**Kick-off: six-axis motion platform for driving and flight simulators**

Our customer runs simulator training and events and builds its own cockpits. It wants a motion base that it can install, repair and move between venues with its own technicians. We plan 24 a year. It is a premium product: reliability and feel come before cost, but spares should be stocked trade parts wherever possible.

**Motion**
- Payload 200 kg, cockpit and driver together, with its centre of mass 400 mm above the mounting face.
- From mid-height, with that payload and one axis at a time: at least 225 mm up and down, 200 mm fore, aft and sideways, and 25° of pitch, roll and yaw.
- At least 500 mm/s vertically in mid-travel, for up to eight hours a day.

**Size**
- Footprint within 2.0 x 1.7 m. Mounting face no higher than 600 mm when parked, so that people can climb in.
- No more than 220 kg without cockpit.

**Site**
- Indoors, on hard floors up to 10 mm out of level.
- One 230 V, 16 A socket; input 3 kW.
- IP20. A drink spilled on the base must not reach live parts.
- Visitors will step on the base: allow 1000 N on 80 x 80 mm.
- Coloured lighting on the base, for events.

**Interfaces and safety**
- Cockpits fasten with M8 screws; the customer drills its frames to suit. The simulator computer connects by Ethernet.
- An operator beside the machine needs an emergency stop to ISO 13850, a reset and a status display.
- On a stop or mains failure the platform must halt and hold where it is.
- A technician must be able to replace any drive unit on site with hand tools.

The maker is a small machine builder with machining, sheet-metal work, welding and assembly. It can call on the usual subcontractors for castings, mouldings, extrusions, printed parts, surface treatment and circuit boards.

## Design

**Low when parked, long in stroke**

Two demands pull against each other: a mounting face under 600 mm when parked, and 450 mm of vertical travel above that. Six legs between a base and a small deck give all six axes from one repeated unit.

I first consider six motor-driven cranks with push rods. A 400 mm stroke needs a crank of at least 200 mm. At 800 N in a rod that is 160 Nm held continuously, so each motor needs a large low-backlash reducer. Electric ball-screw cylinders need none.

A cylinder with its motor in line loses on length. My leg measures 719 mm from joint to joint when closed. A 140 mm motor behind it, with a coupling where the belt now runs, makes 859 mm. On the same feet the deck would then park at about 770 mm. Moving the feet outward until it parks at 600 mm makes the base 1.73 m deep, over the limit. So the motor folds back beside the barrel, 90 mm from the screw, and drives it by two toothed belts.

The lower joints lie on a radius of 800 mm, in pairs 142 mm apart. The upper ones lie on 250 mm, and the two legs of one foot end 342 mm apart. With 400 mm of stroke the deck's face runs from 537 to 1107 mm. The legs rise at 30° when parked and at 56° when fully out, so both joint seats slope at 45°, near the middle of that swing.

**What one leg must do**

Payload, deck and moving leg parts come to about 245 kg, or 2.4 kN. Parked, each leg carries 2400 / (6 x sin 30°) = 800 N. This is the worst case with the deck level and centred, since steeper legs carry less.

- **Motor:** 3.2 Nm at 3000 rpm, 9.6 Nm at peak. Driven 1:1 on a 10 mm lead at 90 %, it would give 2π x 3.2 x 0.9 / 0.01 = 1.8 kN continuously, enough for about 22° of tilt. So the pulleys have 22 teeth on the motor and 28 on the screw, which makes 2.3 kN and 393 mm/s. The full peak would then be 6.9 kN, over the joints' 6 kN. The drives are therefore set to 7.5 Nm at most, which is 5.4 kN.
- **Belts:** the brake sits on the motor, so a single belt that tears would free its leg. Two run side by side, each 12 mm wide, slit from one sleeve so that they are equally long. Two of 15 mm would make the leg 6 mm longer and the parked deck 12 mm higher. Together they pull 183 N rated and 428 N at peak; one alone holds 3 kN in the leg with a pull of 214 N.
- **Screw bearings:** a back-to-back 7201 pair. With a catalogue rating of about 7 kN, one bearing alone at 800 N lasts (7/0.8)³ = 670 million turns, or 11,000 hours at 1000 rpm, before the belts' side pull is counted.
- **Screw:** 16 mm. Its smallest loaded section is the M12 x 1 end thread: 5400 N / 91 mm² = 59 MPa, before preload. With 13 mm at the root of the track and 413 mm between bearing and nut, it buckles at about 17 kN.
- **Rod:** 30 mm outside, 20 mm bore. Taken alone over the leg's full 1119 mm, it buckles at 48 kN.
- **Brake:** 7 Nm on the motor shaft holds 2π x 7 x 28 / 22 / 0.01 = 5.6 kN before friction. With the screw at 90 % a leg slips only at 6.2 kN, so the trip limit, not the brake, must guard the joints.

When parked, 410 mm of screw stands free beyond the nut. As a cantilever it would whirl near 3400 rpm, and it turns at up to 2360. An acetal sleeve on its tip, which runs inside the rod's bore, lifts that to about 15,000 rpm.

Rod ends would be cheap joints, but at 25° of pitch the upper joints of the front pair already bend 30°. I buy flanged universal joints that bend 40° and take 6 kN. A universal joint at each end and a sliding rod leave a leg one freedom short, and six such legs would lock the deck. So a swivel bearing sits between rod and upper joint. Because the rod could then spin with the screw, two acetal keys on the piston run in grooves of the barrel.

The barrel is an aluminium extrusion: 144 a year use 72 m of profile, and both grooves and the screw ports come with the section. Belt housing, belt cover and front cap are milled from 6061, since these numbers don't pay for casting tools. Rods are turned from stainless tube, ground and hard-chromed.

**A base that is also the cabinet**

A plain triangular frame would carry the feet but leave six drives, each 170 x 150 x 50 mm, to a separate cabinet, with twelve motor leads across the floor. I make the base a Y of three box arms, 268 mm wide, with two drives in each. Solid 20 mm square bars of S355 tie the feet together against the legs' outward thrust, and bear a visitor who steps on them. Ten M12 levelling feet can be raised about 11 mm.

Arms, brackets and deck are laser-cut S235, mostly 5 mm for brackets, walls and deck, and 3 mm for floors, bulkheads and covers. Tabs and slots locate the plates for welding, so 24 machines a year need little fixturing. Weld nuts serve screws that no spanner reaches.

The arm covers are folded from 3 mm sheet, with cut-outs for the light. Under them lies a 2 mm flame-retardant polycarbonate sheet, which stops drinks at the cut-outs. A foam gasket on the bridge plate at each arm's inner end closes the seams round the centre lid, and silicone fills the slits where the arms meet, which the lid doesn't reach. Two upright ribs per arm carry a visitor's step. Air enters through slots in the floor and leaves through a grille, all 8 mm wide.

**A deck that goes on from above**

A flat thick plate would still need sloping seats below it. Instead, three welded corners hold the seats, and bolted webs and a lower ring close the frame to a depth of 72 mm. Three folded segments cover it and carry 75 M8 threads for the cockpit. They go on last, because the screws of the upper joints are driven from above through slots that the segments then hide.

**Stopping it**

Six 1 kW motors can't all run flat out from one 16 A socket, so the controller limits the drives to 13 A. Lifting 245 kg at 500 mm/s takes 1.2 kW.

The printed nylon pendant has stop button, reset toggle, rotary encoder and display. Its shell is grey, so a yellow plate lies behind the stop button. The stop acts through a safety relay: a quick stop first, then torque, mains and brake supply off 0.3 s later.

If one leg runs away while the others stand, the linkage can approach a pose where leg forces rise steeply. A second processor therefore reads all six encoders and trips the machine if the pose 0.12 s ahead would bend a joint past 40° or load a leg past 2.5 kN. The encoders are absolute, so nothing is homed after a stop.

Two leads leave each motor, hang in a loop between the paired legs and enter the arm through a cord grip. No cable goes to the deck.

**Assembly and service**

Arms bolt to the centre plate, then brackets, feet and ties follow. Electrics go in next, then gaskets and silicone, then lid and covers. Each cylinder is built on the bench and bolted to its foot by its lower flange. The deck frame comes down on the six propped legs, then the segments close it.

A leg comes off by its two flanges, but its foot screws take a straight driver only when the leg can swing, so the deck must come off first. That comes with the low parked height, and stays open until the customer says whether its technicians can lift cockpit and deck off at a venue.

**Check against the brief**

- Vertical travel with 200 kg: met, 253 mm up and 317 mm down from 854 mm, against 225.
- Fore, aft and sideways 200 mm: met in geometry. Legs stay between 800 and 1064 mm, inside 719 to 1119. I estimate under 1.2 kN per leg, to be tested.
- Tilt of 25° with full payload: not shown yet. The linkage reaches it, and 1.8 x 28 / 22 = 2.3 kN covers the 2.15 kN I estimate in a leg at 25°. That is a margin of 7 % on estimated weights, so the leg forces at 25° must be measured. Yaw of 25° should be met, with legs of 878 to 990 mm, to be tested.
- Vertical speed: met, 393 / sin 47.4° = 534 mm/s at mid-height, against 500.
- Eight hours a day: to be tested, once the screw's life, and the bearings' with the belts' side pull, are worked out.
- Footprint: met, 1745 x 1539 mm within 2000 x 1700. Parked height: met, 537 mm, or 548 with the feet raised, under 600.
- Mass: about 195 kg against 220, by the volumes and weights of the pieces, leads not counted; to be weighed.
- Floor 10 mm out of level: met, the feet give 11 mm. One 16 A socket and 3 kW: these rest on the controller's limit, to be tested. The drives' 13 A can be 2990 W and the 24 V supplies add over 200 W, so that limit must first come down below 12 A.
- IP20: provided for, to be tested. Spilled drinks: the cut-outs are glazed, and the seams round the centre lid are closed by gaskets and silicone; to be tested.
- Step of 1000 N: on the covers I estimate 160 MPa in the webs, to be tested. On the tie bars: met, 290 Nm / 1333 mm³ = 218 MPa against a yield of 345. With the feet raised by 11 mm a bar lies 15 mm above the floor. A tube of S235 with a 1.5 mm wall would save 8 kg, but would see about 275 MPa there, over its yield of 235, before it touches down.
- Lighting, M8 fastening and Ethernet: met, by nine LED strips, 75 threads and an RJ45 socket.
- Emergency stop, reset and display: fitted. The button stands on a yellow plate, 42 mm across. ISO 13850 is to be tested.
- Halt and hold: holding met in the poses that the controller admits, 5.6 kN of brake against 2.3 kN. After a runaway I expect about 3 kN at worst, a fifth over the trip limit, but can't show it yet. The brake holds through two belts, and either should hold the leg alone. A 10 mm window in each side of the belt housing shows both, and the technician looks through it before every event. The trip limit of 2.5 kN lies above the 2.3 kN that the controller admits, but where a runaway leg then comes to rest has still to be worked out. The hold on one belt, the slip while stopping, and the monitor's firmware on which the trip depends, are to be tested.
- Drive unit replaced with hand tools: open, since cockpit and deck must come off first; the time is to be tested.
- Moving between venues: open. The model has no lifting points or wheels, which must be added.
- Spares: mostly trade parts. The motor's 7 Nm brake, the screw's machined ends and the paired belts are specials, so we must stock them.
- Cost: not costed.

We can't release the machine before the stop of a runaway leg is worked out, the leg forces at 25° are measured, the drives' current limit is lowered and lifting points or wheels are added.

design.py (build123d, millimetres) builds the pieces and their assembly, and ends with product, the parts list, where each made piece names the folder of its shop programs. Its other words: bodies: what moves as one, the first standing still; joins: how the copies of a body hold; joints: a tree, each at 0 in the pose drawn; loops: pins that close a linkage; couples: gears, screws, belts and cables; cables: drawn only; order: each copy with the way it comes from, and how far; show: about six seconds of the product at work; carries: the load of its use; yearly: how many are made in a year; spec: the ratings, loads, sizes and flows of such a product; drives: what moves each axis; tools: tool points with their payload; unit: two parts of one bought reducer or screw. Part 1 of 4:

FILE: design.py
"""Six-axis motion platform: a steel Y base, six fold-back ball-screw cylinders on universal joints, a three-lobed deck."""

import math
from collections import defaultdict

from build123d import *


# ---------------------------------------------------------------- General
THICK, MEDIUM = 5, 3  # S235 sheet
PLAY = 0.2  # of a tab in its slot
TAB = 30
CLEAR = {3: 3.4, 4: 4.5, 5: 5.5, 6: 6.6, 8: 9, 10: 11, 12: 13.5}
CAP_HEAD = {3: 5.5, 4: 7, 5: 8.5, 6: 10, 8: 13}  # ISO 4762
HEXAGON = {3: (5.5, 2.4), 6: (10, 5.2), 8: (13, 6.8), 10: (16, 8.4), 12: (18, 10.8)}  # ISO 4032: across flats, height
SUNK_HEAD, COUNTERSINK = 16, 16.4  # DIN 7991 M8
WELD_NUT, WELD_NUT_PILOT, WELD_HOLE = (14, 6.5), (10.4, 0.9), 10.5  # DIN 929 M8, behind the sheet where no spanner reaches
COUNTERBORE = 11  # for M6
LEAD_IN = 0.5
EDGE_BREAK = 0.3  # of the cut edges that a hand meets; on sheet it is tumbled or chamfered, and not drawn
THIRDS = (0, 120, 240)
SIDES = (1, -1)

# ---------------------------------------------------------------- Kinematics (front foot, right leg)
BASE_RADIUS, DECK_RADIUS = 800, 250
BASE_SPREAD, DECK_SPREAD = 71, 171  # each cross from the middle of its arm
DECK_TOP, UPPER_Z = 537, 470
LEG, STROKE, LEAD = 719, 400, 10  # cross to cross, parked
SEAT_SLOPE = 45  # both fixed yokes point up the middle of the leg's swing
YOKE_CLOCK = 6  # the lower yoke is turned square to its leg
LOWER_Y = -math.sqrt(BASE_RADIUS**2 - BASE_SPREAD**2)
UPPER_Y = -math.sqrt(DECK_RADIUS**2 - DECK_SPREAD**2)
LOWER_Z = UPPER_Z - math.sqrt(LEG**2 - (DECK_SPREAD - BASE_SPREAD) ** 2 - (UPPER_Y - LOWER_Y) ** 2)
SEAT_NORMAL = Vector(0, 1, 0).rotate(Axis.X, SEAT_SLOPE)

# ---------------------------------------------------------------- Universal joint, bought closed, with its cups shimmed free of end float
YOKE_HEIGHT, YOKE_FLANGE, YOKE_SQUARE, YOKE_CORNER, YOKE_BOLTS = 40, 8, 70, 8, 54
SPIGOT, SPIGOT_HEIGHT, YOKE_BORE = 36, 2, 30
EAR_INSIDE, EAR_OUTSIDE, EAR_RADIUS, EAR_FILLET, DRAFT = 17.5, 30, 14.5, 3, 5  # the ears let a joint bend 40 degrees any way
YOKE_FACE = YOKE_FLANGE - YOKE_HEIGHT
CUP, CUP_LENGTH, RING, RING_BORE = 20, 10, 1, 16  # each needle cup lies under a circlip, DIN 472 20 x 1
TRUNNION, CROSS_SPAN, CROSS_PLAY = 12, 50, 0.02
CROSS_HUB, CROSS_HEIGHT, CROSS_ARM, SEAL, SEAL_WIDTH = 24, 18, 15, 19, 3
CROSS_NIPPLE_Z, CROSS_NIPPLE_LEAN = 13, 45
FLANGE_SCREW = 20

# ---------------------------------------------------------------- Foot bracket
FOOT_Z = 24
FOOT_TOP = FOOT_Z + THICK
FOOT_OUTLINE = [(75, -952), (92, -924), (144, -924), (185, -854), (161, -810), (185, -764), (142, -697)]
FEET = [(0, -932), (166, -856), (-166, -856)]
TIE_BOLT = (166, -766)
TIE, TIE_CORNER, TIE_END = 20, 1, 14  # solid: a step of 1000 N in the middle gives 218 MPa
TIE_SPAN = (Vector(*TIE_BOLT) - Vector(-TIE_BOLT[0], TIE_BOLT[1]).rotate(Axis.Z, 120)).length
ARM_HALF = 134
INNER_HALF = ARM_HALF - THICK
CHEEK_TOP = 90
PEAK = [(-923, FOOT_TOP), (-871, 127), (-859, 127), (-812, CHEEK_TOP)]
CHEEK_END = [(-632, CHEEK_TOP), (-588, 46), (-588, FOOT_TOP)]
BRACKET_END = -698
BRACKET_BOLTS = [(-877, 57), (-846, 61), (-817, 52)]
ARM_BOLTS = [(-640 + 20 * k, 78 - 19 * k) for k in range(3)]
SIDE_TABS, RIB_TAB, RIB_HEAD = (-885, -740), -825, -858
RIB_TOE = -890
JOINT_RIDGE, JOINT_TABS, JOINT_TAB = 54, (-30, 47), 24
WINDOW_FOOT, WINDOW_SLOPE, WINDOW_HEIGHT = -911, 60, 96.5
WINDOW, WINDOW_RISE, WINDOW_PITCH, WINDOW_MIDDLE = 60, 64, 81, 52
JOINT_BACK = Plane(Vector(0, LOWER_Y, LOWER_Z) - SEAT_NORMAL * (YOKE_HEIGHT + THICK), (1, 0, 0), SEAT_NORMAL)
JOINT_FOOT = (JOINT_BACK.origin.Z - FOOT_TOP) / math.cos(math.radians(SEAT_SLOPE))
WINDOW_BACK = Plane((0, WINDOW_FOOT, FOOT_TOP), (1, 0, 0), Vector(0, 0, 1).rotate(Axis.X, WINDOW_SLOPE))

# ---------------------------------------------------------------- Arm box and centre
ARM_OUT, ARM_IN, ARM_TOP = -697, -79, 100
FLOOR_TOP = FOOT_TOP + MEDIUM
WALL_TOP, WALL_STEP = ARM_TOP - 2, (-600, -620)
FINGERS, FINGER = (-600, -450, -300, -150), 60
BULKHEADS, BULKHEAD_TABS = (-555, -392, -217), (-70, 30)  # the grille, a bulkhead between the drives and one behind them
SILL, OPENING, LOW_OPENING = 40, 52, 38  # of their windows and slots
BULKHEAD_WINDOWS = [(-82, 64, LOW_OPENING), (0, 68, LOW_OPENING), (87, 64, OPENING)]  # middle, width and height of each
LIGHT_NOTCH = (3.5, 13)  # the inner light passes the bulkhead here
GRILLE_SLOTS, GRILLE_SLOT = [-112 + 14 * k for k in range(14)], 8  # air and light pass, a finger doesn't
GLAZING, GLAZING_HALF, TAB_WINDOW = 2, 126, (20, 36)  # a clear sheet under the cover's cut-outs: light passes, a drink or a wire doesn't
GLAZING_UNDER = ARM_TOP - GLAZING
GLAZING_TONGUE = (12, 32, 5)  # x, width and length: it reaches into the bridge, past the innermost cut-out
COVER_RIBS, COVER_RIB, RIB_NIB = (-42, 42), 14, 4  # with them a step of 1000 N on 80 x 80 gives 160 MPa at most in the cover's webs and 0.3 of sag
RIB_UNDER = GLAZING_UNDER - COVER_RIB
LEAD_LANES, LEAD_NOTCH, NOTCH_Z, TRIM = (92, 112), 11, 60, 1.5  # open at the top, so that plugged leads lift out
BRIDGE_OUT, BRIDGE_LUG, BRIDGE_WING = -110, 2, [(131, -76.1), (104, -60.5), (78, -76)]  # its wings shut the corners between the covers to under 1 mm; silicone fills what is left
GASKET = 1  # 2 mm of soft closed-cell foam, squeezed under the lid and the covers' ends
BRIDGE_UNDER = ARM_TOP - GASKET - THICK
LID_EDGE, LID_HALF, LID_BOLT = -100, 90, (35, -88)
CENTRE_EDGE, CENTRE_HALF, CENTRE_BOLT = -146, 105, (85, -125)
COVER_OUT, COVER_IN, COVER_EAR, COVER_SEAM = -560, -81, 102, 0.5
COVER_HALF, COVER_BEND = ARM_HALF + 2 * PLAY, 3  # the skirts spring in by their play as the screws are tightened
SKIRT, SKIRT_SHORT, SKIRT_STEP = 44, 22, (-250, -228)
COVER_SCREWS = [(-537, 67, 8), (-348, 80, 4), (-265, 67, 8)]  # y, z, thread
BRICK, BRICK_WEB = 11.5, 3  # herringbone cut-outs, which let the light out
BANDS = [((12, -116), (22, -148), 20), ((36, -176), (50, -208), 22), ((-30, -162), (4, -206), 30),
         ((14, -256), (70, -330), 40), ((-92, -226), (-36, -290), 44), ((-22, -352), (88, -492), 52)]
VENTS, VENT = [(95, y + 21 * k) for y in (-533, -368) for k in range(7)], (50, 8)  # the drives' fans draw air in through the floor and blow it out through the grille
SOCKET_Z, SOCKETS = 62, {"mains": (-124, 20), "pendant": (-158, 12), "data": (-190, 20)}  # y, thread; three families, so that no plug goes into another's socket
BREAKER_HOLE, BREAKER, BREAKER_TAB = (-95, 12), (29, 14.5, 32), (7, 9)  # y and thread, body, tabs' offset and length
LIGHT, LIGHT_MIDDLE, LIGHT_Z, LIGHT_SECTION = 480, -346, 43, (10, 2)
INNER_LIGHT, INNER_LIGHT_Y, INNER_LIGHT_Z = 300, (BULKHEADS[0] + BULKHEADS[-1]) / 2, 91
LIGHT_HOLE = (-383, LIGHT_Z, 9)  # y, z and diameter of the hole behind each strip

# ---------------------------------------------------------------- Electrical units
DRIVE, DRIVE_X, DRIVE_YS, DRIVE_SCREWS, DRIVE_FOOT = (170, 150, 50), -37, (-472, -301), [(-78, 68), (78, -68)], 4
FAN, FAN_HUB, FAN_X = 38, 18, -45  # in each drive's outer end
PORT, PORT_FACE, PORT_YS, PORT_ZS = 14, (18, 11), {"out": -48, "leg": -15, "in": 50}, {"bus": 15, "mains": 28, "stop": 41}
DRIVE_PORTS = {**{f"{row} {end}": (PORT_YS[end], z) for row, z in PORT_ZS.items() for end in ("in", "out")},
               "encoder": (PORT_YS["leg"], PORT_ZS["mains"]), "motor": (PORT_YS["leg"], PORT_ZS["stop"])}
BAY_Y = -163
SUPPLY, SUPPLY_AT, SUPPLY_SCREWS, SUPPLY_FOOT = (194, 55, 26), (-24, -185), [(91, 0), (-91, 0)], 3
LIGHT_SUPPLY, LIGHT_SUPPLY_AT, LIGHT_SUPPLY_SCREWS = (109, 52, 33.5), (0, -124), [(48.5, 0), (-48.5, 0)]
SUPPLY_TERMINALS = {"Power supply": (64, -66), "Light supply": (36, -36)}  # x of the mains and of the 24 V terminals, on the faces toward +y
CONTACTOR, CONTACTOR_SCREWS, POLES = (45, 62, 58), [(-16, -36), (16, 36)], 12  # line terminals toward -y, load terminals toward +y
TERMINALS, TERMINALS_SCREWS = (48, 40, 44), [(0, -27), (0, 27)]
BLOCKS = {"Terminal block": 50, "Drive block": -50}  # x of the block before the contactor and of the one behind it
RELAY, RELAY_Y, RELAY_SCREWS, RELAY_LUG = (99, 114, 22.5), -152, [(-56, -11), (56, -11)], 12  # it lies on its side under the controller, terminals toward +y
RELAY_TERMINALS, RELAY_ROW = {"pendant": -42, "coil": -30, "controller": -8, "drives": 26}, 11
EARTH, COVER_EARTH, LUG = (-118, -151), (-102, -151), 19
TAB_LENGTH, TAB_RISE, LID_TAB = 14, 6, (34, -12)  # the earth tabs under covers and lid
CORD_GRIP, GRIP_AT, GRIP_SCREWS, GRIP_BITE = (66, 12, 20), (0, -743), [(-27, 0), (27, 0)], 1  # it presses each lead flat by the bite
LEADS = {(1, "motor"): (16, 8), (1, "encoder"): (6, 6), (-1, "motor"): (-6, 8), (-1, "encoder"): (-16, 6)}  # by side: place in the cord grip and diameter
BOARD, BOARD_CORNER, BOARD_X, BOARD_THICK, BOARD_HOLES, STANDOFF = (140, 96), 3, 5, 2, (130, 86), 30
BOARD_ROW, BOARD_TERMINALS = 42, {"watch": -25.5, "relay": -8, "power": 6, "lights": 19.5, "light supply": 31.5}
BOARD_HEADER, BOARD_JACKS = (-52, 2), {"host": -48, "bus": 48}  # both jacks look toward the open centre of the base
MODULE, MODULE_ROWS, JACK, JACK_DEPTH = (23, 25), 20.32, (16, 21, 13.5), 14  # WIZ850io Ethernet module
MODULE_Y, JACK_Z = (BOARD[1] - MODULE[1]) / 2, 10

# ---------------------------------------------------------------- Cylinder (z from the lower cross, y toward the motor)
BOX_WIDTH, BOX_BELOW, BOX_ABOVE, BOX_CORNER, BOX_EDGE = 82, 36, 131, 4, 1
BELT_COVER, HOUSING = 38, 30
HOUSING_Z = YOKE_HEIGHT + BELT_COVER
BARREL_Z = HOUSING_Z + HOUSING
CENTRES = 90
SLIDE = (-2, 1)  # the motor's travel for the belt's tension
POCKET, POCKET_WAIST, COVER_POCKET, HOUSING_POCKET = 51, 49, 24, 16
COVER_BOLTS, TOP_BOLTS, COVER_SINK = [(32, 0), (-32, 0)], [(17, 123), (-17, 123)], 10
DOWELS, DOWEL, DOWEL_LENGTH, DOWEL_DEPTH = [(33, 41), (-33, 41)], 4, 16, 10
THREAD_DEPTH, NUT_CHANNEL, NUT_DEPTH, LOCKNUT_ROOM = 15, 10.2, 18, 26
BARREL_SINK = HOUSING_POCKET + 8  # the heads of the barrel's screws lie below the floor of the belt's pocket, clear of the belt's edge
MOTOR, MOTOR_LENGTH, MOTOR_FLANGE, MOTOR_CAP, MOTOR_CAP_LENGTH = 80, 140, 9, 76, 16
MOTOR_PILOT, PILOT_HEIGHT, MOTOR_CIRCLE, MOTOR_SHAFT, SHAFT_LENGTH = 70, 3, 90, 19, 35  # 80 mm servo flange
MOTOR_BOLTS = MOTOR_CIRCLE / math.sqrt(2)
POWER_PLUG, ENCODER_PLUG = (-7, 78, 26, 22, 14), (12, 131, 20, 14, 10)  # x, z, width, length, height
MOTOR_SEAM, PLUG_SCREW = 112, 3.5
TEETH, MOTOR_TEETH, PITCH, BELT_WIDTH, BELT_BACK, BELT_Z = 28, 22, 5, 25, 1.7, 67  # HTD 5M: the belts pull 183 N, and 428 N at peak
SINGLE_BELT, BELT_GAP, BELT_WINDOW = 12, 0.2, 10  # two belts lie side by side on the screw pulley's flange, the lower one: either holds the leg alone, and the window shows both
PULLEYS = {teeth: teeth * PITCH / math.pi - 1.14 for teeth in (TEETH, MOTOR_TEETH)}  # diameters over the teeth
GROOVE, GROOVE_DEPTH, TOOTH_TIP = 3.4, 2.2, 0.48  # ISO 13050 H5M
PULLEY_FACE, PULLEY_RIM, PULLEY_FLANGE, PULLEY_HUB, HUB_LENGTH = BELT_WIDTH + 2, 4.6, 1.5, 34, 9.5  # the flange is larger than the teeth by the rim
PULLEY_Z, PULLEY_LENGTH = BELT_Z - 1, PULLEY_FACE + PULLEY_FLANGE
SET_SCREW_Z = PULLEY_LENGTH + HUB_LENGTH / 2
MOTOR_KEY, SCREW_KEY, KEY_LENGTH = (6, 3.5, 2.8), (4, 2.5, 1.8), 25  # DIN 6885: width, depth in shaft, depth in hub
MOTOR_KEY_Z, SCREW_KEY_Z = KEY_LENGTH / 2 + 3 - SHAFT_LENGTH, PULLEY_Z + PULLEY_FACE / 2
BARREL, BARREL_LENGTH, BARREL_CORNER, BARREL_BORE, BARREL_BOLTS = 62, 503, 4, 50, 46
FLUTE, FLUTE_DEPTH, FLUTE_PITCH = 2.5, 1.5, 27
KEYWAY, KEYWAY_DEPTH, KEYWAY_PLAY, BARREL_THREAD = 8, 3, 0.3, 18
BARREL_PLAY, BAND_PLAY = 0.05, 0.1  # of the spigots and of the piston's bands in the honed bore
CAP_Z = BARREL_Z + BARREL_LENGTH
BEARING_BORE, BEARING_OUTSIDE, BEARING_WIDTH = 12, 32, 10  # 7201
CARRIER_FLANGE, CARRIER_LIP, CARRIER_SHOULDER, CARRIER_HOLE = 55, 4, 4, 26
CARRIER_Z = BARREL_Z - CARRIER_LIP
CARRIER_LENGTH = 2 * BEARING_WIDTH + CARRIER_SHOULDER
SHIM = 0.3  # picked at assembly so that the outer rings are clamped
CARRIER_SEAT = 2 * BEARING_WIDTH + SHIM
BUFFER_OUTSIDE, BUFFER_BORE, BUFFER, OVERRUN = 48, 35, 6, 3
SCREW, SCREW_TIP, GUIDE_LENGTH = 16, 10, 8
SPACER, LOCKNUT = 18, (22, 8)  # one locknut clamps pulley, spacer and both inner rings against the screw's shoulder
SCREW_SEAT = PULLEY_Z + PULLEY_FACE
SPACER_LENGTH, LOCKNUT_Z = CARRIER_Z - SCREW_SEAT, SCREW_SEAT - PULLEY_LENGTH
SCREW_END = LOCKNUT_Z - LOCKNUT[1] - 1
NUT_Z = CARRIER_Z + CARRIER_LENGTH + BUFFER + OVERRUN
NUT_BODY, NUT_LENGTH, NUT_FLANGE, NUT_FLATS, NUT_PLATE, NUT_CIRCLE, NUT_SINK = 28, 47, 48, 40, 10, 38, 5.5  # DIN 69051 16 x 10
GUIDE_Z = NUT_Z + NUT_LENGTH + STROKE + OVERRUN + BUFFER + 0.5  # the nut stays clear of the tip guide even with the front buffer crushed flat
PISTON, PISTON_LENGTH, PISTON_THREAD = 49, 50, 12
PISTON_Z = NUT_Z + NUT_PLATE
GREASE_WAY, GREASE_HOLE, GREASE_Z = 3, 2.5, 36  # it lies over the nipple when the leg is parked
GREASE_GROOVE, GALLERY, GALLERY_WIDTH = 46, 30, 4  # the groove leads round to both keys, the gallery on to the screw
NIPPLE_Z, BREATHER_Z = PISTON_Z + GREASE_Z - BARREL_Z, NUT_Z + NUT_PLATE / 2 - BARREL_Z
NIPPLE_THREAD, BREATHER_THREAD = 5.5, 5
BAND, BAND_THICK, BANDS_Z = 4, 1.5, (2.5, 43.5)
BAND_SEAT = BARREL_BORE - BAND_PLAY - 2 * BAND_THICK
GUIDE_KEY, GUIDE_KEY_HEIGHT, GUIDE_KEY_SEAT = (34, KEYWAY - KEYWAY_PLAY), 6, 21.7  # two, opposite and greased: 1.1 MPa on their flanks at rated torque
ROD, ROD_BORE, ROD_PLAY, ROD_THREAD, ROD_SPIGOT, FINE = 30, 20, 0.07, 28, 12, 1.5  # 0.02 of hard chrome brings the rod to 30 f7; its bore is reamed for the tip guide
ROD_Z = PISTON_Z + PISTON_LENGTH
CAP, CAP_SPIGOT, CAP_SINK, CAP_LIP = 15, 5, 6.5, 31
BUSH, BUSH_LENGTH, BUSH_SEAT, BUSH_PRESS = 34, 15, 14, 0.05  # ISO 3547, PTFE-lined, in a seat H7: 0.3 MPa at 0.4 m/s is less than a tenth of what it bears dry
WIPER, WIPER_WIDTH, WIPER_LIP = 38, 5, 29
SWIVEL, SWIVEL_BORE, SWIVEL_WIDTH, SWIVEL_CIRCLE, SWIVEL_NUT = 62, 17, 25, 48, (28, 10)  # ZKLF 1762 and its locknut
SWIVEL_PLATE, SWIVEL_PILOT, PILOT_PLAY = 12, 1.5, 0.05  # the bearing sits in a recess of the plate
PLATE_Z = LEG - YOKE_HEIGHT - SWIVEL_PLATE
SWIVEL_Z = PLATE_Z + SWIVEL_PILOT - SWIVEL_WIDTH
STUB_COLLAR, STUB_FLATS, STUB_NECK, STUB_RISE = 6, 27, 24, 12
STUB_THREAD, STUB_SPIGOT, STUB_TIP, RELIEF = 22, 16, 12, 3
STUB_Z = SWIVEL_Z - STUB_RISE
ROD_LENGTH, ROD_SOCKET = STUB_Z - ROD_Z, STUB_SPIGOT + 3

# ---------------------------------------------------------------- Deck (front side; a lobe lies between two sides)
DECK_UNDER = DECK_TOP - THICK
CORNER_UNDER = DECK_UNDER - THICK
RING_TOP = 470
DECK_SEAM = 0.25
SEGMENT, RIM = [(28, -163), (DECK_SEAM, -163), (DECK_SEAM, -202), (10, -202)], [(10, -229), (227, -250)]
SEGMENT_APEX = 145
LIP, LIP_BEND, LIP_RELIEF = 23, 5, 2  # the rim is folded down; 23 is the shortest lip that the brake folds in this sheet
FOLD = LIP_BEND + THICK
WEB_Y, WEB_HALF, WEB_SCREWS, WEB_FEET = -169, 124, (39, 67), 53
WEB_WINDOW = (97, 498, 28, 34)  # x, z, width, height
CORNER_HOLES = [(90 + 37 * k, -192 - 5.7 * k) for k in range(4)]  # the two in the middle are spare
COCKPIT = [(0, 255), (20, 289), (10, 273), (30, 273), (40, 255), (10, 238), (50, 238), (20, 220), (52, 215), (21, 198), (62, 198), (32, 181), (80, 186)]  # M8, tapped in the sheet; the cockpit's screws go 8 deep at most
CORNER_START = 78
CORNER = [(CORNER_START, -124), (CORNER_START, -224), (219, -238)]
SEAT_BACK = Plane(Vector(DECK_SPREAD, UPPER_Y, UPPER_Z) + SEAT_NORMAL * (YOKE_HEIGHT + THICK), (1, 0, 0), -SEAT_NORMAL)
SEAT_UP = (CORNER_UNDER - SEAT_BACK.origin.Z) / math.cos(math.radians(SEAT_SLOPE))
SEAT_DOWN, SEAT_END, SEAT_TAB = 38, 250, 24
DRIVER_SLOT, DRIVER_HOLE = (26, 15), 28  # in the corner plate, in line with each screw of a joint seat: screw and driver pass straight through; the two innermost share the hole
GUSSET_X, GUSSET_END, GUSSET_TAB, GUSSET_SCREW = 125, -76, -127, -105
GUSSET_TOE, TOE = -87, 12  # a tab in the ring, which takes the shear off the gusset's screw
RING_SLOT = THICK + 0.6  # across the sheet, whose thickness scatters: the tabs of webs and gussets locate by their cut ends
RING_INSIDE, RING_OUTSIDE, BAR_INSIDE, BAR_OUTSIDE, TONGUE = 157, 179, 115, 158, (42, 176)
T_SLOT, T_NUT = 23, 8  # depth, nut's seat from the edge
SLOT_NUT = (20, 14, 8)  # it bears on 58 mm2 of the plate: 160 MPa with the screw tightened to 15 Nm
T_NUT_SLOT = (SLOT_NUT[0] + 2 * PLAY, SLOT_NUT[2] + 2 * PLAY)

# ---------------------------------------------------------------- Pendant
PENDANT_AT = Location((-288, -366, 0), (0, 0, 48))
PENDANT, PENDANT_HEIGHT, PENDANT_CORNER, PENDANT_EDGE = (120, 94), 45, 16, 2
PENDANT_WALL, PENDANT_ROOF, PENDANT_LID, PANEL_SINK = 2.5, 4.5, 5, 1.5
SCOOP, SCOOP_DEPTH, SCOOP_BLEND = (64, 34), 5, 14  # round the knob: its width at the face and at the floor
PANEL = [(-42, -26), (6, -26), (14, 4), (48, 4), (48, 37), (-42, 37)]
PENDANT_BOSSES, PENDANT_BOSS = (102, 76), 8
DISPLAY_AT, DISPLAY_WINDOW, DISPLAY_HOLES, DISPLAY_DEPTH = (4, 20), (65, 15), (75, 31), 8  # 16 x 2 module
STOP_AT, TOGGLE_AT, LAMP_AT, KNOB_Z = (33, -18), (-18, -17), (-31, -5), 24
STOP_PLATE = (42, 1.5)  # the yellow field behind the stop button: diameter, thickness
DSUB_X, DSUB_Z, DSUB_POSTS, DSUB_NOSE = -12, 20, 47, (38.4, 7.9, 6.2)  # 25-pin D-sub, IEC 60807-3; its flange lies on the outside of the wall
DSUB_FLANGE, DSUB_BACK = (53, 12.5, 1), (41, 10.7, 9)
ROOF_UNDER = PENDANT_HEIGHT - PENDANT_ROOF

UP = (Align.CENTER, Align.CENTER, Align.MIN)
DOWN = (Align.CENTER, Align.CENTER, Align.MAX)
CUT = Mode.SUBTRACT


# ================================================================ Sketch helpers
def both(points):
    """Points right of the y axis, followed by their mirror images."""
    return [*points, *[(-x, y) for x, y in reversed(points) if x]]


def turned(points, angle):
    return [tuple(Vector(*p).rotate(Axis.Z, angle))[:2] for p in points]


def all_round(points):
    return [p for angle in THIRDS for p in turned(points, angle)]


def lobe(points):
    """Points of the deck's front side, right of its middle, on both halves of the lobe that points to +y."""
    return both(turned(points, 120))


def on_edge(plane, along, out):
    """The (y, z) of a point of a slanted plate."""
    return tuple(plane.from_local_coords((0, along, out)))[1:]


def holes(points, d):
    with Locations(*points):
        Circle(d / 2, mode=CUT)


def slots(points, width, height, angle=0):
    with Locations(*points):
        Rectangle(width + PLAY, height + PLAY, rotation=angle, mode=CUT)


def tabs(points, width, height, angle=0, mode=Mode.ADD):
    with Locations(*points):
        Rectangle(width, height, rotation=angle, mode=mode)


def square(pitch, x=0, y=0):
    return [(x + i * pitch / 2, y + j * pitch / 2) for i in SIDES for j in SIDES]


def corners(size, x=0, y=0):
    return [(x + i * size[0] / 2, y + j * size[1] / 2) for i in SIDES for j in SIDES]


def shifted(points, x, y):
    return [(x + u, y + v) for u, v in points]


def yoke_seat(place, hole, play=2 * PLAY):
    """The pilot hole and four screw holes of a yoke's flange."""
    with Locations(place):
        Circle((SPIGOT + play) / 2, mode=CUT)
        holes(square(YOKE_BOLTS), hole)


def t_slot(x, edge, way):
    """Room for an M8 screw and its nut, from a plate's edge."""
    with Locations((x, edge + way * T_SLOT / 2)):
        Rectangle(8.4, T_SLOT, mode=CUT)
    with Locations((x, edge + way * (T_NUT + T_NUT_SLOT[1] / 2))):
        Rectangle(*T_NUT_SLOT, mode=CUT)


def half_section(points):
    """A turned piece's half section, as (diameter, z)."""
    with BuildSketch(Plane.XZ) as section:
        Polygon(*[(d / 2, z) for d, z in points], align=None)
    return section.sketch


def tapped(points, d, depth, face):
    """Blind threads in a face: at the major diameter, with the tap drill's hole below."""
    pitch = {5: 0.8, 6: 1, 8: 1.25}[d]
    drill, bottom = {5: 4.2, 6: 5, 8: 6.8}[d], depth + 3 * pitch
    with Locations(*[face * Pos(p) for p in points]):
        Cylinder(d / 2, depth, align=DOWN, mode=CUT)
        Cylinder(drill / 2, bottom, align=DOWN, mode=CUT)


def top(z):
    return Pos(0, 0, z)


def under(z):
    """A face that looks down, with y kept."""
    return Pos(0, 0, z) * Rot(0, 180, 0)


# ================================================================ Base
def make_foot_plate():
    with BuildPart() as part:
        with BuildSketch() as flat:
            Polygon(*both(FOOT_OUTLINE), align=None)
            fillet(flat.vertices(), 3)
            holes(FEET, CLEAR[12])
            holes(both([TIE_BOLT]), CLEAR[10])
            holes(shifted(GRIP_SCREWS, *GRIP_AT), 4)
            slots([*both([(ARM_HALF - THICK / 2, y) for y in SIDE_TABS]), (0, RIB_TAB)], THICK, TAB)
        extrude(amount=THICK)
    return part.part


def make_bracket_side():
    with BuildPart() as part:
        with BuildSketch() as flat:
            Polygon(*PEAK, (BRACKET_END, CHEEK_TOP), (BRACKET_END, FOOT_TOP), align=None)
            fillet(flat.vertices().filter_by_position(Axis.Y, CHEEK_TOP, 200), 5)
            tabs([(y, FOOT_TOP) for y in SIDE_TABS], TAB, 2 * THICK - 1)
            slots([on_edge(JOINT_BACK, v, THICK / 2) for v in JOINT_TABS], JOINT_TAB, THICK, -SEAT_SLOPE)
            slots([on_edge(WINDOW_BACK, WINDOW_MIDDLE, MEDIUM / 2)], TAB, MEDIUM + 2 * PLAY, WINDOW_SLOPE)
            holes(BRACKET_BOLTS, WELD_HOLE)
        extrude(amount=THICK)
    return part.part


def make_bracket_rib():
    head = (RIB_HEAD - JOINT_BACK.origin.Y) / math.sin(math.radians(SEAT_SLOPE))
    with BuildPart() as part:
        with BuildSketch():
            Polygon((RIB_TOE, FOOT_TOP), on_edge(JOINT_BACK, JOINT_FOOT - 8, 0)[:1] + (FOOT_TOP,), on_edge(JOINT_BACK, JOINT_FOOT - 8, 0), on_edge(JOINT_BACK, head, 0), align=None)
            tabs([(RIB_TAB, FOOT_TOP)], TAB, 2 * THICK - 1)
            tabs([on_edge(JOINT_BACK, 0, 0)], JOINT_TAB, 2 * THICK - 1, -SEAT_SLOPE)
        extrude(amount=THICK)
    return part.part


def make_joint_plate():
    with BuildPart() as part:
        with BuildSketch():
            Polygon(*both([(INNER_HALF, -JOINT_RIDGE), (INNER_HALF, JOINT_FOOT)]), align=None)
            tabs(both([(INNER_HALF, v) for v in JOINT_TABS]), 2 * THICK - 1, JOINT_TAB)
            slots([(0, 0)], THICK, JOINT_TAB)
            for side in SIDES:
                yoke_seat(Location((side * BASE_SPREAD, 0), -side * YOKE_CLOCK), WELD_HOLE)
        extrude(amount=THICK)
    return part.part


def make_window_plate():
    with BuildPart() as part:
        with BuildSketch():
            Polygon(*both([(INNER_HALF, 0), (INNER_HALF, WINDOW_HEIGHT)]), align=None)
            tabs(both([(INNER_HALF, WINDOW_MIDDLE)]), 2 * THICK - 1, TAB)
            with Locations((0, WINDOW_MIDDLE)), GridLocations(WINDOW_PITCH, 0, 3, 1):
                RectangleRounded(WINDOW, WINDOW_RISE, 3, mode=CUT)
        extrude(amount=MEDIUM)
    return part.part


def make_cheek():
    with BuildPart() as part:
        with BuildSketch() as flat:
            Polygon(*PEAK, *CHEEK_END, align=None)
            fillet(flat.vertices().filter_by_position(Axis.Y, FOOT_TOP + 1, 200), 5)
            holes(BRACKET_BOLTS + ARM_BOLTS, CLEAR[8])
        extrude(amount=THICK)
    return part.part


def make_tie_rod():
    with BuildPart() as part:
        with BuildSketch(Plane.YZ):
            RectangleRounded(TIE, TIE, TIE_CORNER)
        extrude(amount=TIE_SPAN / 2 + TIE_END, both=True)
        with GridLocations(TIE_SPAN, 0, 2, 1):
            Hole(5)  # tapped M10
    return part.part


BAY_M3 = shifted(SUPPLY_SCREWS, *SUPPLY_AT) + shifted(LIGHT_SUPPLY_SCREWS, *LIGHT_SUPPLY_AT) + corners(BOARD_HOLES, BOARD_X, BAY_Y)
BAY_M4 = shifted(CONTACTOR_SCREWS, 0, BAY_Y) + [p for x in BLOCKS.values() for p in shifted(TERMINALS_SCREWS, x, BAY_Y)] + shifted(RELAY_SCREWS, BOARD_X, RELAY_Y)


def make_arm_floor():
    """One floor serves all three arms: it is tapped for controller, safety relay, supplies, contactor and blocks."""
    with BuildPart() as part:
        with BuildSketch():
            Polygon(*both([(ARM_HALF, ARM_OUT), (ARM_HALF, ARM_IN)]), align=None)
            slots(both([(ARM_HALF, y) for y in FINGERS]), 2 * THICK, FINGER)
            slots([(x, y) for x in BULKHEAD_TABS for y in BULKHEADS], TAB, MEDIUM)
            with Locations(*VENTS):
                SlotOverall(*VENT, mode=CUT)
            holes(both([CENTRE_BOLT]), CLEAR[8])
            holes([p for y in DRIVE_YS for p in shifted(DRIVE_SCREWS, DRIVE_X, y)], 4)
            holes([*BAY_M4, EARTH, COVER_EARTH], 4)
            holes(BAY_M3, 3)
        extrude(amount=MEDIUM)
    return part.part


def make_arm_wall(sockets=()):
    with BuildPart() as part:
        with BuildSketch():
            Polygon((ARM_OUT, FLOOR_TOP), (ARM_IN, FLOOR_TOP), (ARM_IN, BRIDGE_UNDER), (BRIDGE_OUT - PLAY, BRIDGE_UNDER), (BRIDGE_OUT - PLAY, WALL_TOP),
                    (WALL_STEP[0], WALL_TOP), (WALL_STEP[1], CHEEK_TOP), (ARM_OUT, CHEEK_TOP), align=None)
            tabs([(y, FLOOR_TOP) for y in FINGERS], FINGER, 2 * MEDIUM)
            holes(ARM_BOLTS, WELD_HOLE)
            holes([LIGHT_HOLE[:2]], LIGHT_HOLE[2])
            for y, z, thread in COVER_SCREWS:
                holes([(y, z)], thread)
            for y, thread in sockets:
                holes([(y, SOCKET_Z)], thread + 2 * PLAY)
        extrude(amount=THICK)
    return part.part


def make_socket_wall():
    return make_arm_wall([*SOCKETS.values(), BREAKER_HOLE])


def bulkhead_outline(height):
    """With tabs for the floor and notches for the cover's ribs."""
    Polygon(*both([(INNER_HALF, FLOOR_TOP), (INNER_HALF, height)]), align=None)
    tabs([(x, FLOOR_TOP) for x in BULKHEAD_TABS], TAB, 2 * MEDIUM - 1)
    tabs([(x, ARM_TOP) for x in COVER_RIBS], THICK + 3 * PLAY, 2 * (ARM_TOP - RIB_UNDER), mode=CUT)


def lead_notch(width, mode=Mode.ADD):
    """About the middle of its round end."""
    Circle(width / 2, mode=mode)
    Rectangle(width, ARM_TOP - NOTCH_Z, align=(Align.CENTER, Align.MIN), mode=mode)


def make_grille():
    with BuildPart() as part:
        with BuildSketch():
            bulkhead_outline(ARM_TOP)
            for x in GRILLE_SLOTS:
                height = LOW_OPENING if x in COVER_RIBS else OPENING
                with Locations((x, SILL + height / 2)):
                    SlotOverall(height, GRILLE_SLOT, rotation=90, mode=CUT)
            with Locations(*[(x, NOTCH_Z) for x in LEAD_LANES]):
                lead_notch(LEAD_NOTCH, CUT)
        extrude(amount=MEDIUM)
    return part.part


def make_bulkhead():
    with BuildPart() as part:
        with BuildSketch():
            bulkhead_outline(GLAZING_UNDER)
            for x, width, height in BULKHEAD_WINDOWS:
                with Locations((x, SILL + height / 2)):
                    RectangleRounded(width, height, 8, mode=CUT)
            with Locations((INNER_HALF, GLAZING_UNDER)):
                Rectangle(*LIGHT_NOTCH, align=Align.MAX, mode=CUT)
        extrude(amount=MEDIUM)
    return part.part


def make_cover_rib():
    """It lies in the notches of grille and bulkheads, located by its nibs. A bead of silicone bonds it to the glazing as the cover first goes on: it can't rattle, and lifts off with the cover."""
    out, inner, reach = BULKHEADS[0], BULKHEADS[-1], (MEDIUM + RIB_NIB) / 2 + 2 * PLAY
    with BuildPart() as part:
        with BuildSketch():
            with Locations(((out + inner) / 2, RIB_UNDER + COVER_RIB / 2)):
                Rectangle(inner - out + MEDIUM, COVER_RIB)
            tabs([(out + reach, RIB_UNDER), (inner - reach, RIB_UNDER)], RIB_NIB, 2 * RIB_NIB)
        extrude(amount=THICK)
    return part.part


def bridge_outline(hole):
    Polygon(*both([(INNER_HALF + BRIDGE_LUG, BRIDGE_OUT), *BRIDGE_WING]), align=None)
    holes(both([LID_BOLT]), hole)
    tabs([(GLAZING_TONGUE[0], BRIDGE_OUT)], GLAZING_TONGUE[1] + 2 * COVER_SEAM, 2 * GLAZING_TONGUE[2], mode=CUT)


def make_bridge():
    with BuildPart() as part:
        with BuildSketch():
            bridge_outline(8)
        extrude(amount=THICK)
    return part.part


def make_gasket():
    """Self-adhesive foam on the bridge, drawn squeezed."""
    with BuildPart() as part:
        with BuildSketch():
            bridge_outline(CLEAR[8])
        extrude(amount=GASKET)
    return part.part


def make_cord_grip():
    with BuildPart() as part:
        with BuildSketch():
            RectangleRounded(*CORD_GRIP[:2], 3)
            holes(GRIP_SCREWS, CLEAR[4])
        extrude(amount=CORD_GRIP[2])
        with BuildSketch(Plane.XZ):
            for x, d in LEADS.values():
                with Locations((x, 0)):
                    SlotOverall(2 * (d - GRIP_BITE), d, rotation=90)
        extrude(amount=CORD_GRIP[1], both=True, mode=CUT)
    return part.part


def bricks():
    """The cover's cut-outs as (x, y, width, height): a herringbone, cut back to the slanted bands."""

    def inside(i, j):
        p = Vector(i * BRICK, j * BRICK)
        for a, b, width in BANDS:
            a, run = Vector(a), Vector(b) - Vector(a)
            if (a + run * min(max((p - a).dot(run) / run.dot(run), 0), 1) - p).length < width / 2:
                return p.Y < LID_EDGE - BRICK
        return False

    found = []
    for j in range(round(COVER_OUT / BRICK), 0):
        for i in range(-9, 10):
            pair = {0: [(i, j), (i + 1, j)], 2: [(i, j), (i, j + 1)]}.get((i + j) % 4, [])
            if cells := [c for c in pair if inside(*c)]:
                (i0, j0), (i1, j1) = cells[0], cells[-1]
                found.append(((i0 + i1) * BRICK / 2, (j0 + j1) * BRICK / 2, (i1 - i0 + 1) * BRICK - BRICK_WEB, (j1 - j0 + 1) * BRICK - BRICK_WEB))
    return found


COVER_NOTCH = [(COVER_EAR, COVER_IN), (LID_HALF + COVER_SEAM, LID_EDGE - COVER_SEAM)]


def make_arm_cover():
    with BuildPart() as part:
        with BuildSketch(Plane.XZ.offset(-COVER_IN)) as channel:
            Polygon(*both([(COVER_HALF + MEDIUM, -SKIRT), (COVER_HALF + MEDIUM, MEDIUM)]), align=None)
            fillet(channel.vertices().group_by(Axis.Y)[-1], COVER_BEND + MEDIUM)
            with Locations((0, -SKIRT)):
                RectangleRounded(2 * COVER_HALF, 2 * SKIRT, COVER_BEND, mode=CUT)
        extrude(amount=COVER_IN - COVER_OUT)
        with BuildSketch(Plane.YZ):
            Polygon((SKIRT_STEP[0], -SKIRT), (COVER_IN, -SKIRT), (COVER_IN, -SKIRT_SHORT), (SKIRT_STEP[1], -SKIRT_SHORT), align=None)
            for y, z, thread in COVER_SCREWS:
                with Locations((y, z - ARM_TOP)):
                    Circle(CLEAR[thread] / 2)
        extrude(amount=2 * ARM_HALF, both=True, mode=CUT)
        with BuildSketch():
            Polygon(*both(COVER_NOTCH), align=None)
            for size in sorted({b[2:] for b in bricks()}):
                tabs([b[:2] for b in bricks() if b[2:] == size], *size)
        extrude(amount=MEDIUM, mode=CUT)
    return part.part


def make_glazing():
    """It is bedded under the cover in clear silicone, round every band of cut-outs; the cover's earth tab stands in its window."""
    out, inner = BULKHEADS[0] + MEDIUM / 2 + COVER_SEAM, BRIDGE_OUT - COVER_SEAM
    with BuildPart() as part:
        with BuildSketch() as flat:
            Polygon(*both([(GLAZING_HALF, out), (GLAZING_HALF, inner)]), align=None)
            tabs([(GLAZING_TONGUE[0], inner)], GLAZING_TONGUE[1], 2 * GLAZING_TONGUE[2])
            tabs(shifted([COVER_EARTH], 0, TAB_LENGTH / 2), *TAB_WINDOW, mode=CUT)
            fillet(flat.vertices(), 1)
        extrude(amount=GLAZING)
    return part.part


def make_centre_plate():
    with BuildPart() as part:
        with BuildSketch() as flat:
            Polygon(*all_round([(-CENTRE_HALF, CENTRE_EDGE), (CENTRE_HALF, CENTRE_EDGE), (ARM_HALF - 4, ARM_IN + 4)]), align=None)
            fillet(flat.vertices(), 5)
            holes(all_round(both([CENTRE_BOLT])), WELD_HOLE)
            holes([(0, 0)], CLEAR[12])
            holes(all_round([p for p in BAY_M3 + BAY_M4 if p[1] > CENTRE_EDGE]), CLEAR[4])  # room for the screws' tips
        extrude(amount=THICK)
    return part.part


def make_centre_lid():
    with BuildPart() as part:
        with BuildSketch() as flat:
            Polygon(*all_round([(-LID_HALF, LID_EDGE), (LID_HALF, LID_EDGE)]), align=None)
            fillet(flat.vertices(), 2)
            holes(all_round(both([LID_BOLT])), CLEAR[8])
        extrude(amount=MEDIUM)
    return part.part


# ================================================================ Deck
COCKPIT_HOLES, CORNER_SCREWS = both(COCKPIT), lobe(CORNER_HOLES[::3])
SUNK_HOLES = lobe([*CORNER_HOLES, *[(x, WEB_Y) for x in WEB_SCREWS]])


def fold_line():
    """Where the rim's bends begin: one fold inside the side of the deck and inside the end of the lobe."""
    start, end = map(Vector, RIM)
    way = (end - start).normalized()
    turn = math.radians(way.get_angle(Vector(1, 0).rotate(Axis.Z, 60)))
    return [tuple(p)[:2] for p in (start + Vector(0, FOLD / way.X), end + (way.rotate(Axis.Z, 90) - way * math.tan(turn / 2)) * FOLD)]


def lips():
    """The three lips of a segment, each as the plane of its section (x outward, y up) and its length."""
    points = [Vector(p) for p in lobe(fold_line())]
    for start, end in zip(points, points[1:]):
        way = (end - start).normalized()
        yield Plane(end - way * LIP_RELIEF, way.rotate(Axis.Z, -90), -way), (end - start).length - 2 * LIP_RELIEF


def segment_outline():
    Polygon((0, SEGMENT_APEX), *lobe(SEGMENT + fold_line()), align=None)


def make_deck_segment():
    with BuildPart() as part:
        with BuildSketch():
            segment_outline()
            holes(COCKPIT_HOLES, 8)
        extrude(amount=THICK)
        for plane, length in lips():
            with BuildSketch(plane):
                with Locations((0, -LIP_BEND)):
                    Circle(FOLD)
                    Circle(LIP_BEND, mode=CUT)
                    Rectangle(FOLD, FOLD, align=Align.MIN, mode=Mode.INTERSECT)
                with Locations((LIP_BEND, -LIP_BEND)):
                    Rectangle(THICK, LIP - FOLD, align=(Align.MIN, Align.MAX))
            extrude(amount=length, dir=plane.z_dir)
        with Locations(*[(x, y, THICK) for x, y in SUNK_HOLES]):
            CounterSinkHole(CLEAR[8] / 2, COUNTERSINK / 2, counter_sink_angle=90)
    return part.part


def driver_ways():
    """Where the axes of a joint seat's four screws pass the middle of the corner plate."""
    heads = [SEAT_BACK.from_local_coords(p) for p in square(YOKE_BOLTS)]
    return [tuple(p + SEAT_NORMAL * ((CORNER_UNDER + THICK / 2 - p.Z) / SEAT_NORMAL.Z))[:2] for p in heads]


def make_corner_plate():
    *ways, (shared, _) = [lobe([point]) for point in driver_ways()]
    with BuildPart() as part:
        with BuildSketch() as flat:
            Polygon((0, SEGMENT_APEX), *lobe(CORNER), align=None)
            fillet(flat.vertices(), 3)
            holes(COCKPIT_HOLES, CLEAR[8])
            holes(lobe(CORNER_HOLES[1:3]), 8)
            holes(CORNER_SCREWS, WELD_HOLE)
            holes([(0, shared[1])], DRIVER_HOLE)
            for pair in ways:
                for side, place in zip(SIDES, pair):
                    with Locations(place):
                        SlotOverall(*DRIVER_SLOT, rotation=side * 120 + 90, mode=CUT)
            for side, place in zip(SIDES, lobe([(GUSSET_X + THICK / 2, GUSSET_TAB)])):
                slots([place], THICK, SEAT_TAB, side * 120)
        extrude(amount=THICK)
    return part.part


def hip(v):
    """Where a joint seat meets its neighbour, at v up its slope."""
    return -on_edge(SEAT_BACK, v, 0)[0] * math.tan(math.radians(60)) - DECK_SPREAD - PLAY


def make_joint_seat():
    inner, outer = GUSSET_X - DECK_SPREAD, SEAT_END - DECK_SPREAD
    knee = (outer - hip(0)) / (hip(1) - hip(0))
    with BuildPart() as part:
        with BuildSketch():
            Polygon((inner, -SEAT_DOWN), (hip(-SEAT_DOWN), -SEAT_DOWN), (outer, knee), (outer, SEAT_UP), (inner, SEAT_UP), align=None)
            slots([(inner, 0)], 2 * THICK, SEAT_TAB)
            yoke_seat(Location(), CLEAR[8])
            with Locations((0, -SPIGOT_HEIGHT / 2)):  # the pilot is drawn out downhill, so that the spigot slides home as the deck is lowered
                SlotCenterToCenter(SPIGOT_HEIGHT, SPIGOT + 2 * PLAY, rotation=90, mode=CUT)
        extrude(amount=THICK)
    return part.part


def make_gusset():
    head, foot = on_edge(SEAT_BACK, SEAT_UP - 8, 0), on_edge(SEAT_BACK, -SEAT_DOWN, 0)
    with BuildPart() as part:
        with BuildSketch():
            Polygon((head[0], CORNER_UNDER), head, foot, (foot[0], RING_TOP), (GUSSET_END, RING_TOP), (GUSSET_END, CORNER_UNDER), align=None)
            tabs([(GUSSET_TAB, CORNER_UNDER)], SEAT_TAB, 2 * THICK - 1)
            tabs([on_edge(SEAT_BACK, 0, 0)], SEAT_TAB, 2 * THICK - 1, -SEAT_SLOPE)
            tabs([(GUSSET_TOE, RING_TOP)], TOE, 2 * THICK - 1)
            t_slot(GUSSET_SCREW, RING_TOP, 1)
        extrude(amount=THICK)
    return part.part

def make_deck_web():
    step = CORNER_START - 1
    with BuildPart() as part:
        with BuildSketch():
            Polygon(*both([(WEB_HALF, RING_TOP), (WEB_HALF, CORNER_UNDER), (step, CORNER_UNDER), (step, DECK_UNDER)]), align=None)
            tabs([(0, RING_TOP)], TAB, 2 * THICK - 1)
            with Locations(*both([WEB_WINDOW[:2]])):
                RectangleRounded(*WEB_WINDOW[2:], 5, mode=CUT)
            for side in SIDES:
                t_slot(side * WEB_FEET, RING_TOP, 1)
                for x in WEB_SCREWS:
                    t_slot(side * x, DECK_UNDER, -1)
        extrude(amount=THICK)
    return part.part


def ring_corner(side, bar):
    """Where an edge along a side meets an edge across a lobe, in the lobe's axes."""
    return ((side - bar * math.cos(math.radians(60))) / math.sin(math.radians(60)), bar)


def make_deck_ring():
    outside = [ring_corner(RING_OUTSIDE, BAR_OUTSIDE), (TONGUE[0] + 10, BAR_OUTSIDE), TONGUE]
    with BuildPart() as part:
        with BuildSketch() as flat:
            Polygon(*all_round(both(outside)), align=None)
            Polygon(*all_round(both([ring_corner(RING_INSIDE, BAR_INSIDE)])), align=None, mode=CUT)
            fillet(flat.vertices(), 4)
            holes(all_round(both([(WEB_FEET, WEB_Y), (GUSSET_X + THICK / 2, GUSSET_SCREW)])), CLEAR[8])
            for angle in THIRDS:
                tabs(turned([(0, WEB_Y)], angle), TAB + PLAY, RING_SLOT, angle, CUT)  # slots and tabs are masked for coating
                tabs(turned(both([(GUSSET_X + THICK / 2, GUSSET_TOE)]), angle), RING_SLOT, TOE + PLAY, angle, CUT)
        extrude(amount=THICK)
    return part.part


def make_slot_nut():
    with BuildPart() as part:
        Box(*SLOT_NUT, align=UP)
        Hole(4)
    return part.part


# ================================================================ Cylinder
def box_outline():
    with BuildSketch() as outline:
        with Locations((0, (BOX_ABOVE - BOX_BELOW) / 2)):
            RectangleRounded(BOX_WIDTH, BOX_ABOVE + BOX_BELOW, BOX_CORNER)
    return outline.sketch


def slide_slot(x, y, width):
    """A hole drawn out by the motor's travel."""
    with Locations((x, y + sum(SLIDE) / 2)):
        SlotCenterToCenter(SLIDE[1] - SLIDE[0], width, rotation=90)


def nut_channel(x, y):
    """Holds a motor screw's nut against turning, over the motor's travel."""
    with Locations((x, y + sum(SLIDE) / 2)):
        RectangleRounded(NUT_CHANNEL, NUT_CHANNEL + 2 + SLIDE[1] - SLIDE[0], 3.2)


def belt_pocket():
    with BuildSketch() as pocket:
        Circle(POCKET / 2)
        slide_slot(0, CENTRES, POCKET)
        Rectangle(POCKET_WAIST, CENTRES, align=(Align.CENTER, Align.MIN))
    return pocket.sketch


def make_belt_cover():
    """It carries the lower yoke, on its face z = 0."""
    with BuildPart() as part:
        extrude(box_outline(), BELT_COVER)
        chamfer(part.edges().group_by(Axis.Z)[0] + part.edges().group_by(Axis.Z)[-1], BOX_EDGE)
        extrude(top(BELT_COVER) * belt_pocket(), -COVER_POCKET, mode=CUT)
        with Locations((0, CENTRES, BELT_COVER)):  # half of the belts' window, in both sides
            Cylinder(BELT_WINDOW / 2, 2 * BOX_WIDTH, rotation=(0, 90, 0), mode=CUT)
        Cylinder(SPIGOT / 2, SPIGOT_HEIGHT + LEAD_IN, align=UP, mode=CUT)
        tapped(square(YOKE_BOLTS), 8, THREAD_DEPTH, under(0))
        with Locations(*[under(0) * Pos(p) for p in COVER_BOLTS + TOP_BOLTS]):
            CounterBoreHole(CLEAR[6] / 2, COUNTERBORE / 2, COVER_SINK)
        with Locations(*TOP_BOLTS):
            Box(COUNTERBORE, COUNTERBORE, COVER_SINK, align=(Align.CENTER, Align.MIN, Align.MIN), mode=CUT)
        with Locations(*[top(BELT_COVER) * Pos(p) for p in DOWELS]):
            Cylinder(DOWEL / 2 + 0.01, DOWEL_DEPTH, align=DOWN, mode=CUT)
    return part.part


def make_belt_housing():
    """Barrel and motor stand on its face z = HOUSING."""
    front = Plane.XY.offset(HOUSING)
    with BuildPart() as part:
        extrude(box_outline(), HOUSING)
        chamfer(part.edges().group_by(Axis.Z)[0] + part.edges().group_by(Axis.Z)[-1], EDGE_BREAK)
        extrude(belt_pocket(), HOUSING_POCKET, mode=CUT)
        with Locations((0, CENTRES, 0)):  # the other half of the belts' window
            Cylinder(BELT_WINDOW / 2, 2 * BOX_WIDTH, rotation=(0, 90, 0), mode=CUT)
        with BuildSketch():
            Circle(LOCKNUT_ROOM / 2)
            slide_slot(0, CENTRES, POCKET)
            for x, y in square(MOTOR_BOLTS, 0, CENTRES):
                slide_slot(x, y, CLEAR[6])
        extrude(amount=HOUSING, mode=CUT)
        with BuildSketch():
            for x, y in square(MOTOR_BOLTS, 0, CENTRES):
                nut_channel(x, y)
        extrude(amount=NUT_DEPTH, mode=CUT)
        with BuildSketch(front):
            slide_slot(0, CENTRES, MOTOR_PILOT + 0.1)
        extrude(amount=-PILOT_HEIGHT - LEAD_IN, mode=CUT)
        with Locations(front):
            Cylinder(CARRIER_FLANGE / 2, CARRIER_LIP, align=DOWN, mode=CUT)
        with Locations(*[under(0) * Pos(p) for p in square(BARREL_BOLTS)]):
            CounterBoreHole(CLEAR[6] / 2, COUNTERBORE / 2, BARREL_SINK)
        tapped(COVER_BOLTS + TOP_BOLTS, 6, THREAD_DEPTH, under(0))
        with Locations(*DOWELS):
            Cylinder(DOWEL / 2 - 0.005, DOWEL_DEPTH, align=UP, mode=CUT)
    return part.part


SPACER_BORE = BEARING_BORE + PILOT_PLAY


def make_spacer():
    with BuildPart() as part:
        revolve(half_section([(SPACER_BORE, 0), (SPACER, 0), (SPACER, SPACER_LENGTH), (SPACER_BORE + 2 * LEAD_IN, SPACER_LENGTH), (SPACER_BORE, SPACER_LENGTH - LEAD_IN)]))
    return part.part


CARRIER_SECTION = [(BEARING_OUTSIDE + 2 * LEAD_IN, 0), (CARRIER_FLANGE - 0.05 - 2 * LEAD_IN, 0), (CARRIER_FLANGE - 0.05, LEAD_IN), (CARRIER_FLANGE - 0.05, CARRIER_LIP),
                   (BARREL_BORE - BARREL_PLAY, CARRIER_LIP), (BARREL_BORE - BARREL_PLAY, CARRIER_LENGTH - LEAD_IN), (BARREL_BORE - BARREL_PLAY - 2 * LEAD_IN, CARRIER_LENGTH),
                   (CARRIER_HOLE, CARRIER_LENGTH), (CARRIER_HOLE, CARRIER_SEAT), (BEARING_OUTSIDE, CARRIER_SEAT), (BEARING_OUTSIDE, LEAD_IN)]


def make_bearing_block():
    with BuildPart() as part:
        revolve(half_section(CARRIER_SECTION))
    return part.part


def barrel_section(bore=BARREL_BORE):
    """The extrusion: two flutes in each face, a keyway on each side of the bore, four screw ports."""
    with BuildSketch() as section:
        RectangleRounded(BARREL, BARREL, BARREL_CORNER)
        with PolarLocations(BARREL / 2, 4), GridLocations(0, FLUTE_PITCH, 1, 2):
            RectangleRounded(2 * FLUTE_DEPTH, FLUTE, 0.5, mode=CUT)
        Circle(bore / 2, mode=CUT)
        RectangleRounded(BARREL_BORE + 2 * KEYWAY_DEPTH, KEYWAY, 0.5, mode=CUT)
        holes(square(BARREL_BOLTS), 5)
    return section.sketch


def make_barrel():
    with BuildPart() as part:
        extrude(barrel_section(), BARREL_LENGTH)
        with Locations(under(0), top(BARREL_LENGTH)), Locations(*square(BARREL_BOLTS)):
            Cylinder(3, BARREL_THREAD, align=DOWN, mode=CUT)
        for z, d in ((NIPPLE_Z, 6), (BREATHER_Z, 5)):
            with Locations(top(z) * Rot(90, 0, 0)):
                Cylinder(d / 2, BARREL, align=UP, mode=CUT)
    return part.part


NUT_SCREWS = turned([(NUT_CIRCLE / 2, 0), (0, NUT_CIRCLE / 2), (-NUT_CIRCLE / 2, 0), (0, -NUT_CIRCLE / 2)], 45)
PISTON_BORE = NUT_BODY + 0.05
PISTON_SEAT = PISTON_LENGTH - ROD_SPIGOT
PISTON_GROOVES = [(BAND_SEAT, BANDS_Z[0], BAND), (GREASE_GROOVE, GREASE_Z - GREASE_WAY / 2, GREASE_WAY), (BAND_SEAT, BANDS_Z[1], BAND)]  # floor, start, width


def make_piston():
    grooves = [p for floor, z, width in PISTON_GROOVES for p in [(PISTON, z), (floor, z), (floor, z + width), (PISTON, z + width)]]
    gallery = [(GALLERY, PISTON_SEAT), (GALLERY, PISTON_SEAT - GALLERY_WIDTH), (PISTON_BORE, PISTON_SEAT - GALLERY_WIDTH)]
    with BuildPart() as part:
        revolve(half_section([(PISTON_BORE + 2 * LEAD_IN, 0), (PISTON, 0), *grooves, (PISTON, PISTON_LENGTH - LEAD_IN), (PISTON - 2 * LEAD_IN, PISTON_LENGTH),
                              (ROD_THREAD, PISTON_LENGTH), (ROD_THREAD, PISTON_SEAT), *gallery, (PISTON_BORE, LEAD_IN)]))
        tapped(NUT_SCREWS, 5, PISTON_THREAD + 1, under(0))
        for side in SIDES:
            with BuildSketch(Plane.YZ.offset(side * GUIDE_KEY_SEAT)), Locations((0, PISTON_LENGTH / 2)):
                SlotOverall(GUIDE_KEY[0] + 0.05, GUIDE_KEY[1] + 0.05, rotation=90)
            extrude(amount=side * GUIDE_KEY_HEIGHT, mode=CUT)
        with Locations(top(GREASE_Z) * Rot(90, 0, 0)):
            Cylinder(GREASE_HOLE / 2, PISTON, align=UP, mode=CUT)
    return part.part


def make_guide_key():
    with BuildPart() as part:
        with BuildSketch():
            SlotOverall(*GUIDE_KEY)
        extrude(amount=GUIDE_KEY_HEIGHT)
    return part.part


def make_rod():
    """Its shoulder z = 0 bears on the piston."""
    root = ROD_THREAD - 2
    with BuildPart() as part:
        revolve(half_section([(ROD_BORE, -ROD_SPIGOT), (root, -ROD_SPIGOT), (ROD_THREAD, 1 - ROD_SPIGOT), (ROD_THREAD, -RELIEF), (root, -RELIEF), (root, 0), (ROD - ROD_PLAY, 0),
                              (ROD - ROD_PLAY, ROD_LENGTH - LEAD_IN), (ROD - ROD_PLAY - 2 * LEAD_IN, ROD_LENGTH), (STUB_THREAD, ROD_LENGTH),
                              (STUB_THREAD, ROD_LENGTH - ROD_SOCKET), (ROD_BORE, ROD_LENGTH - ROD_SOCKET)]))
    return part.part


GUIDE, GUIDE_BORE = ROD_BORE - 0.4, SCREW_TIP - 0.05


def make_tip_guide():
    with BuildPart() as part:
        Cylinder(GUIDE / 2, GUIDE_LENGTH, align=UP)
        chamfer(part.edges().filter_by(GeomType.CIRCLE).sort_by(Axis.Z)[-1], LEAD_IN)
        Hole(GUIDE_BORE / 2)
    return part.part


def make_buffer():
    with BuildPart() as part:
        Cylinder(BUFFER_OUTSIDE / 2, BUFFER, align=UP)
        Hole(BUFFER_BORE / 2)
    return part.part
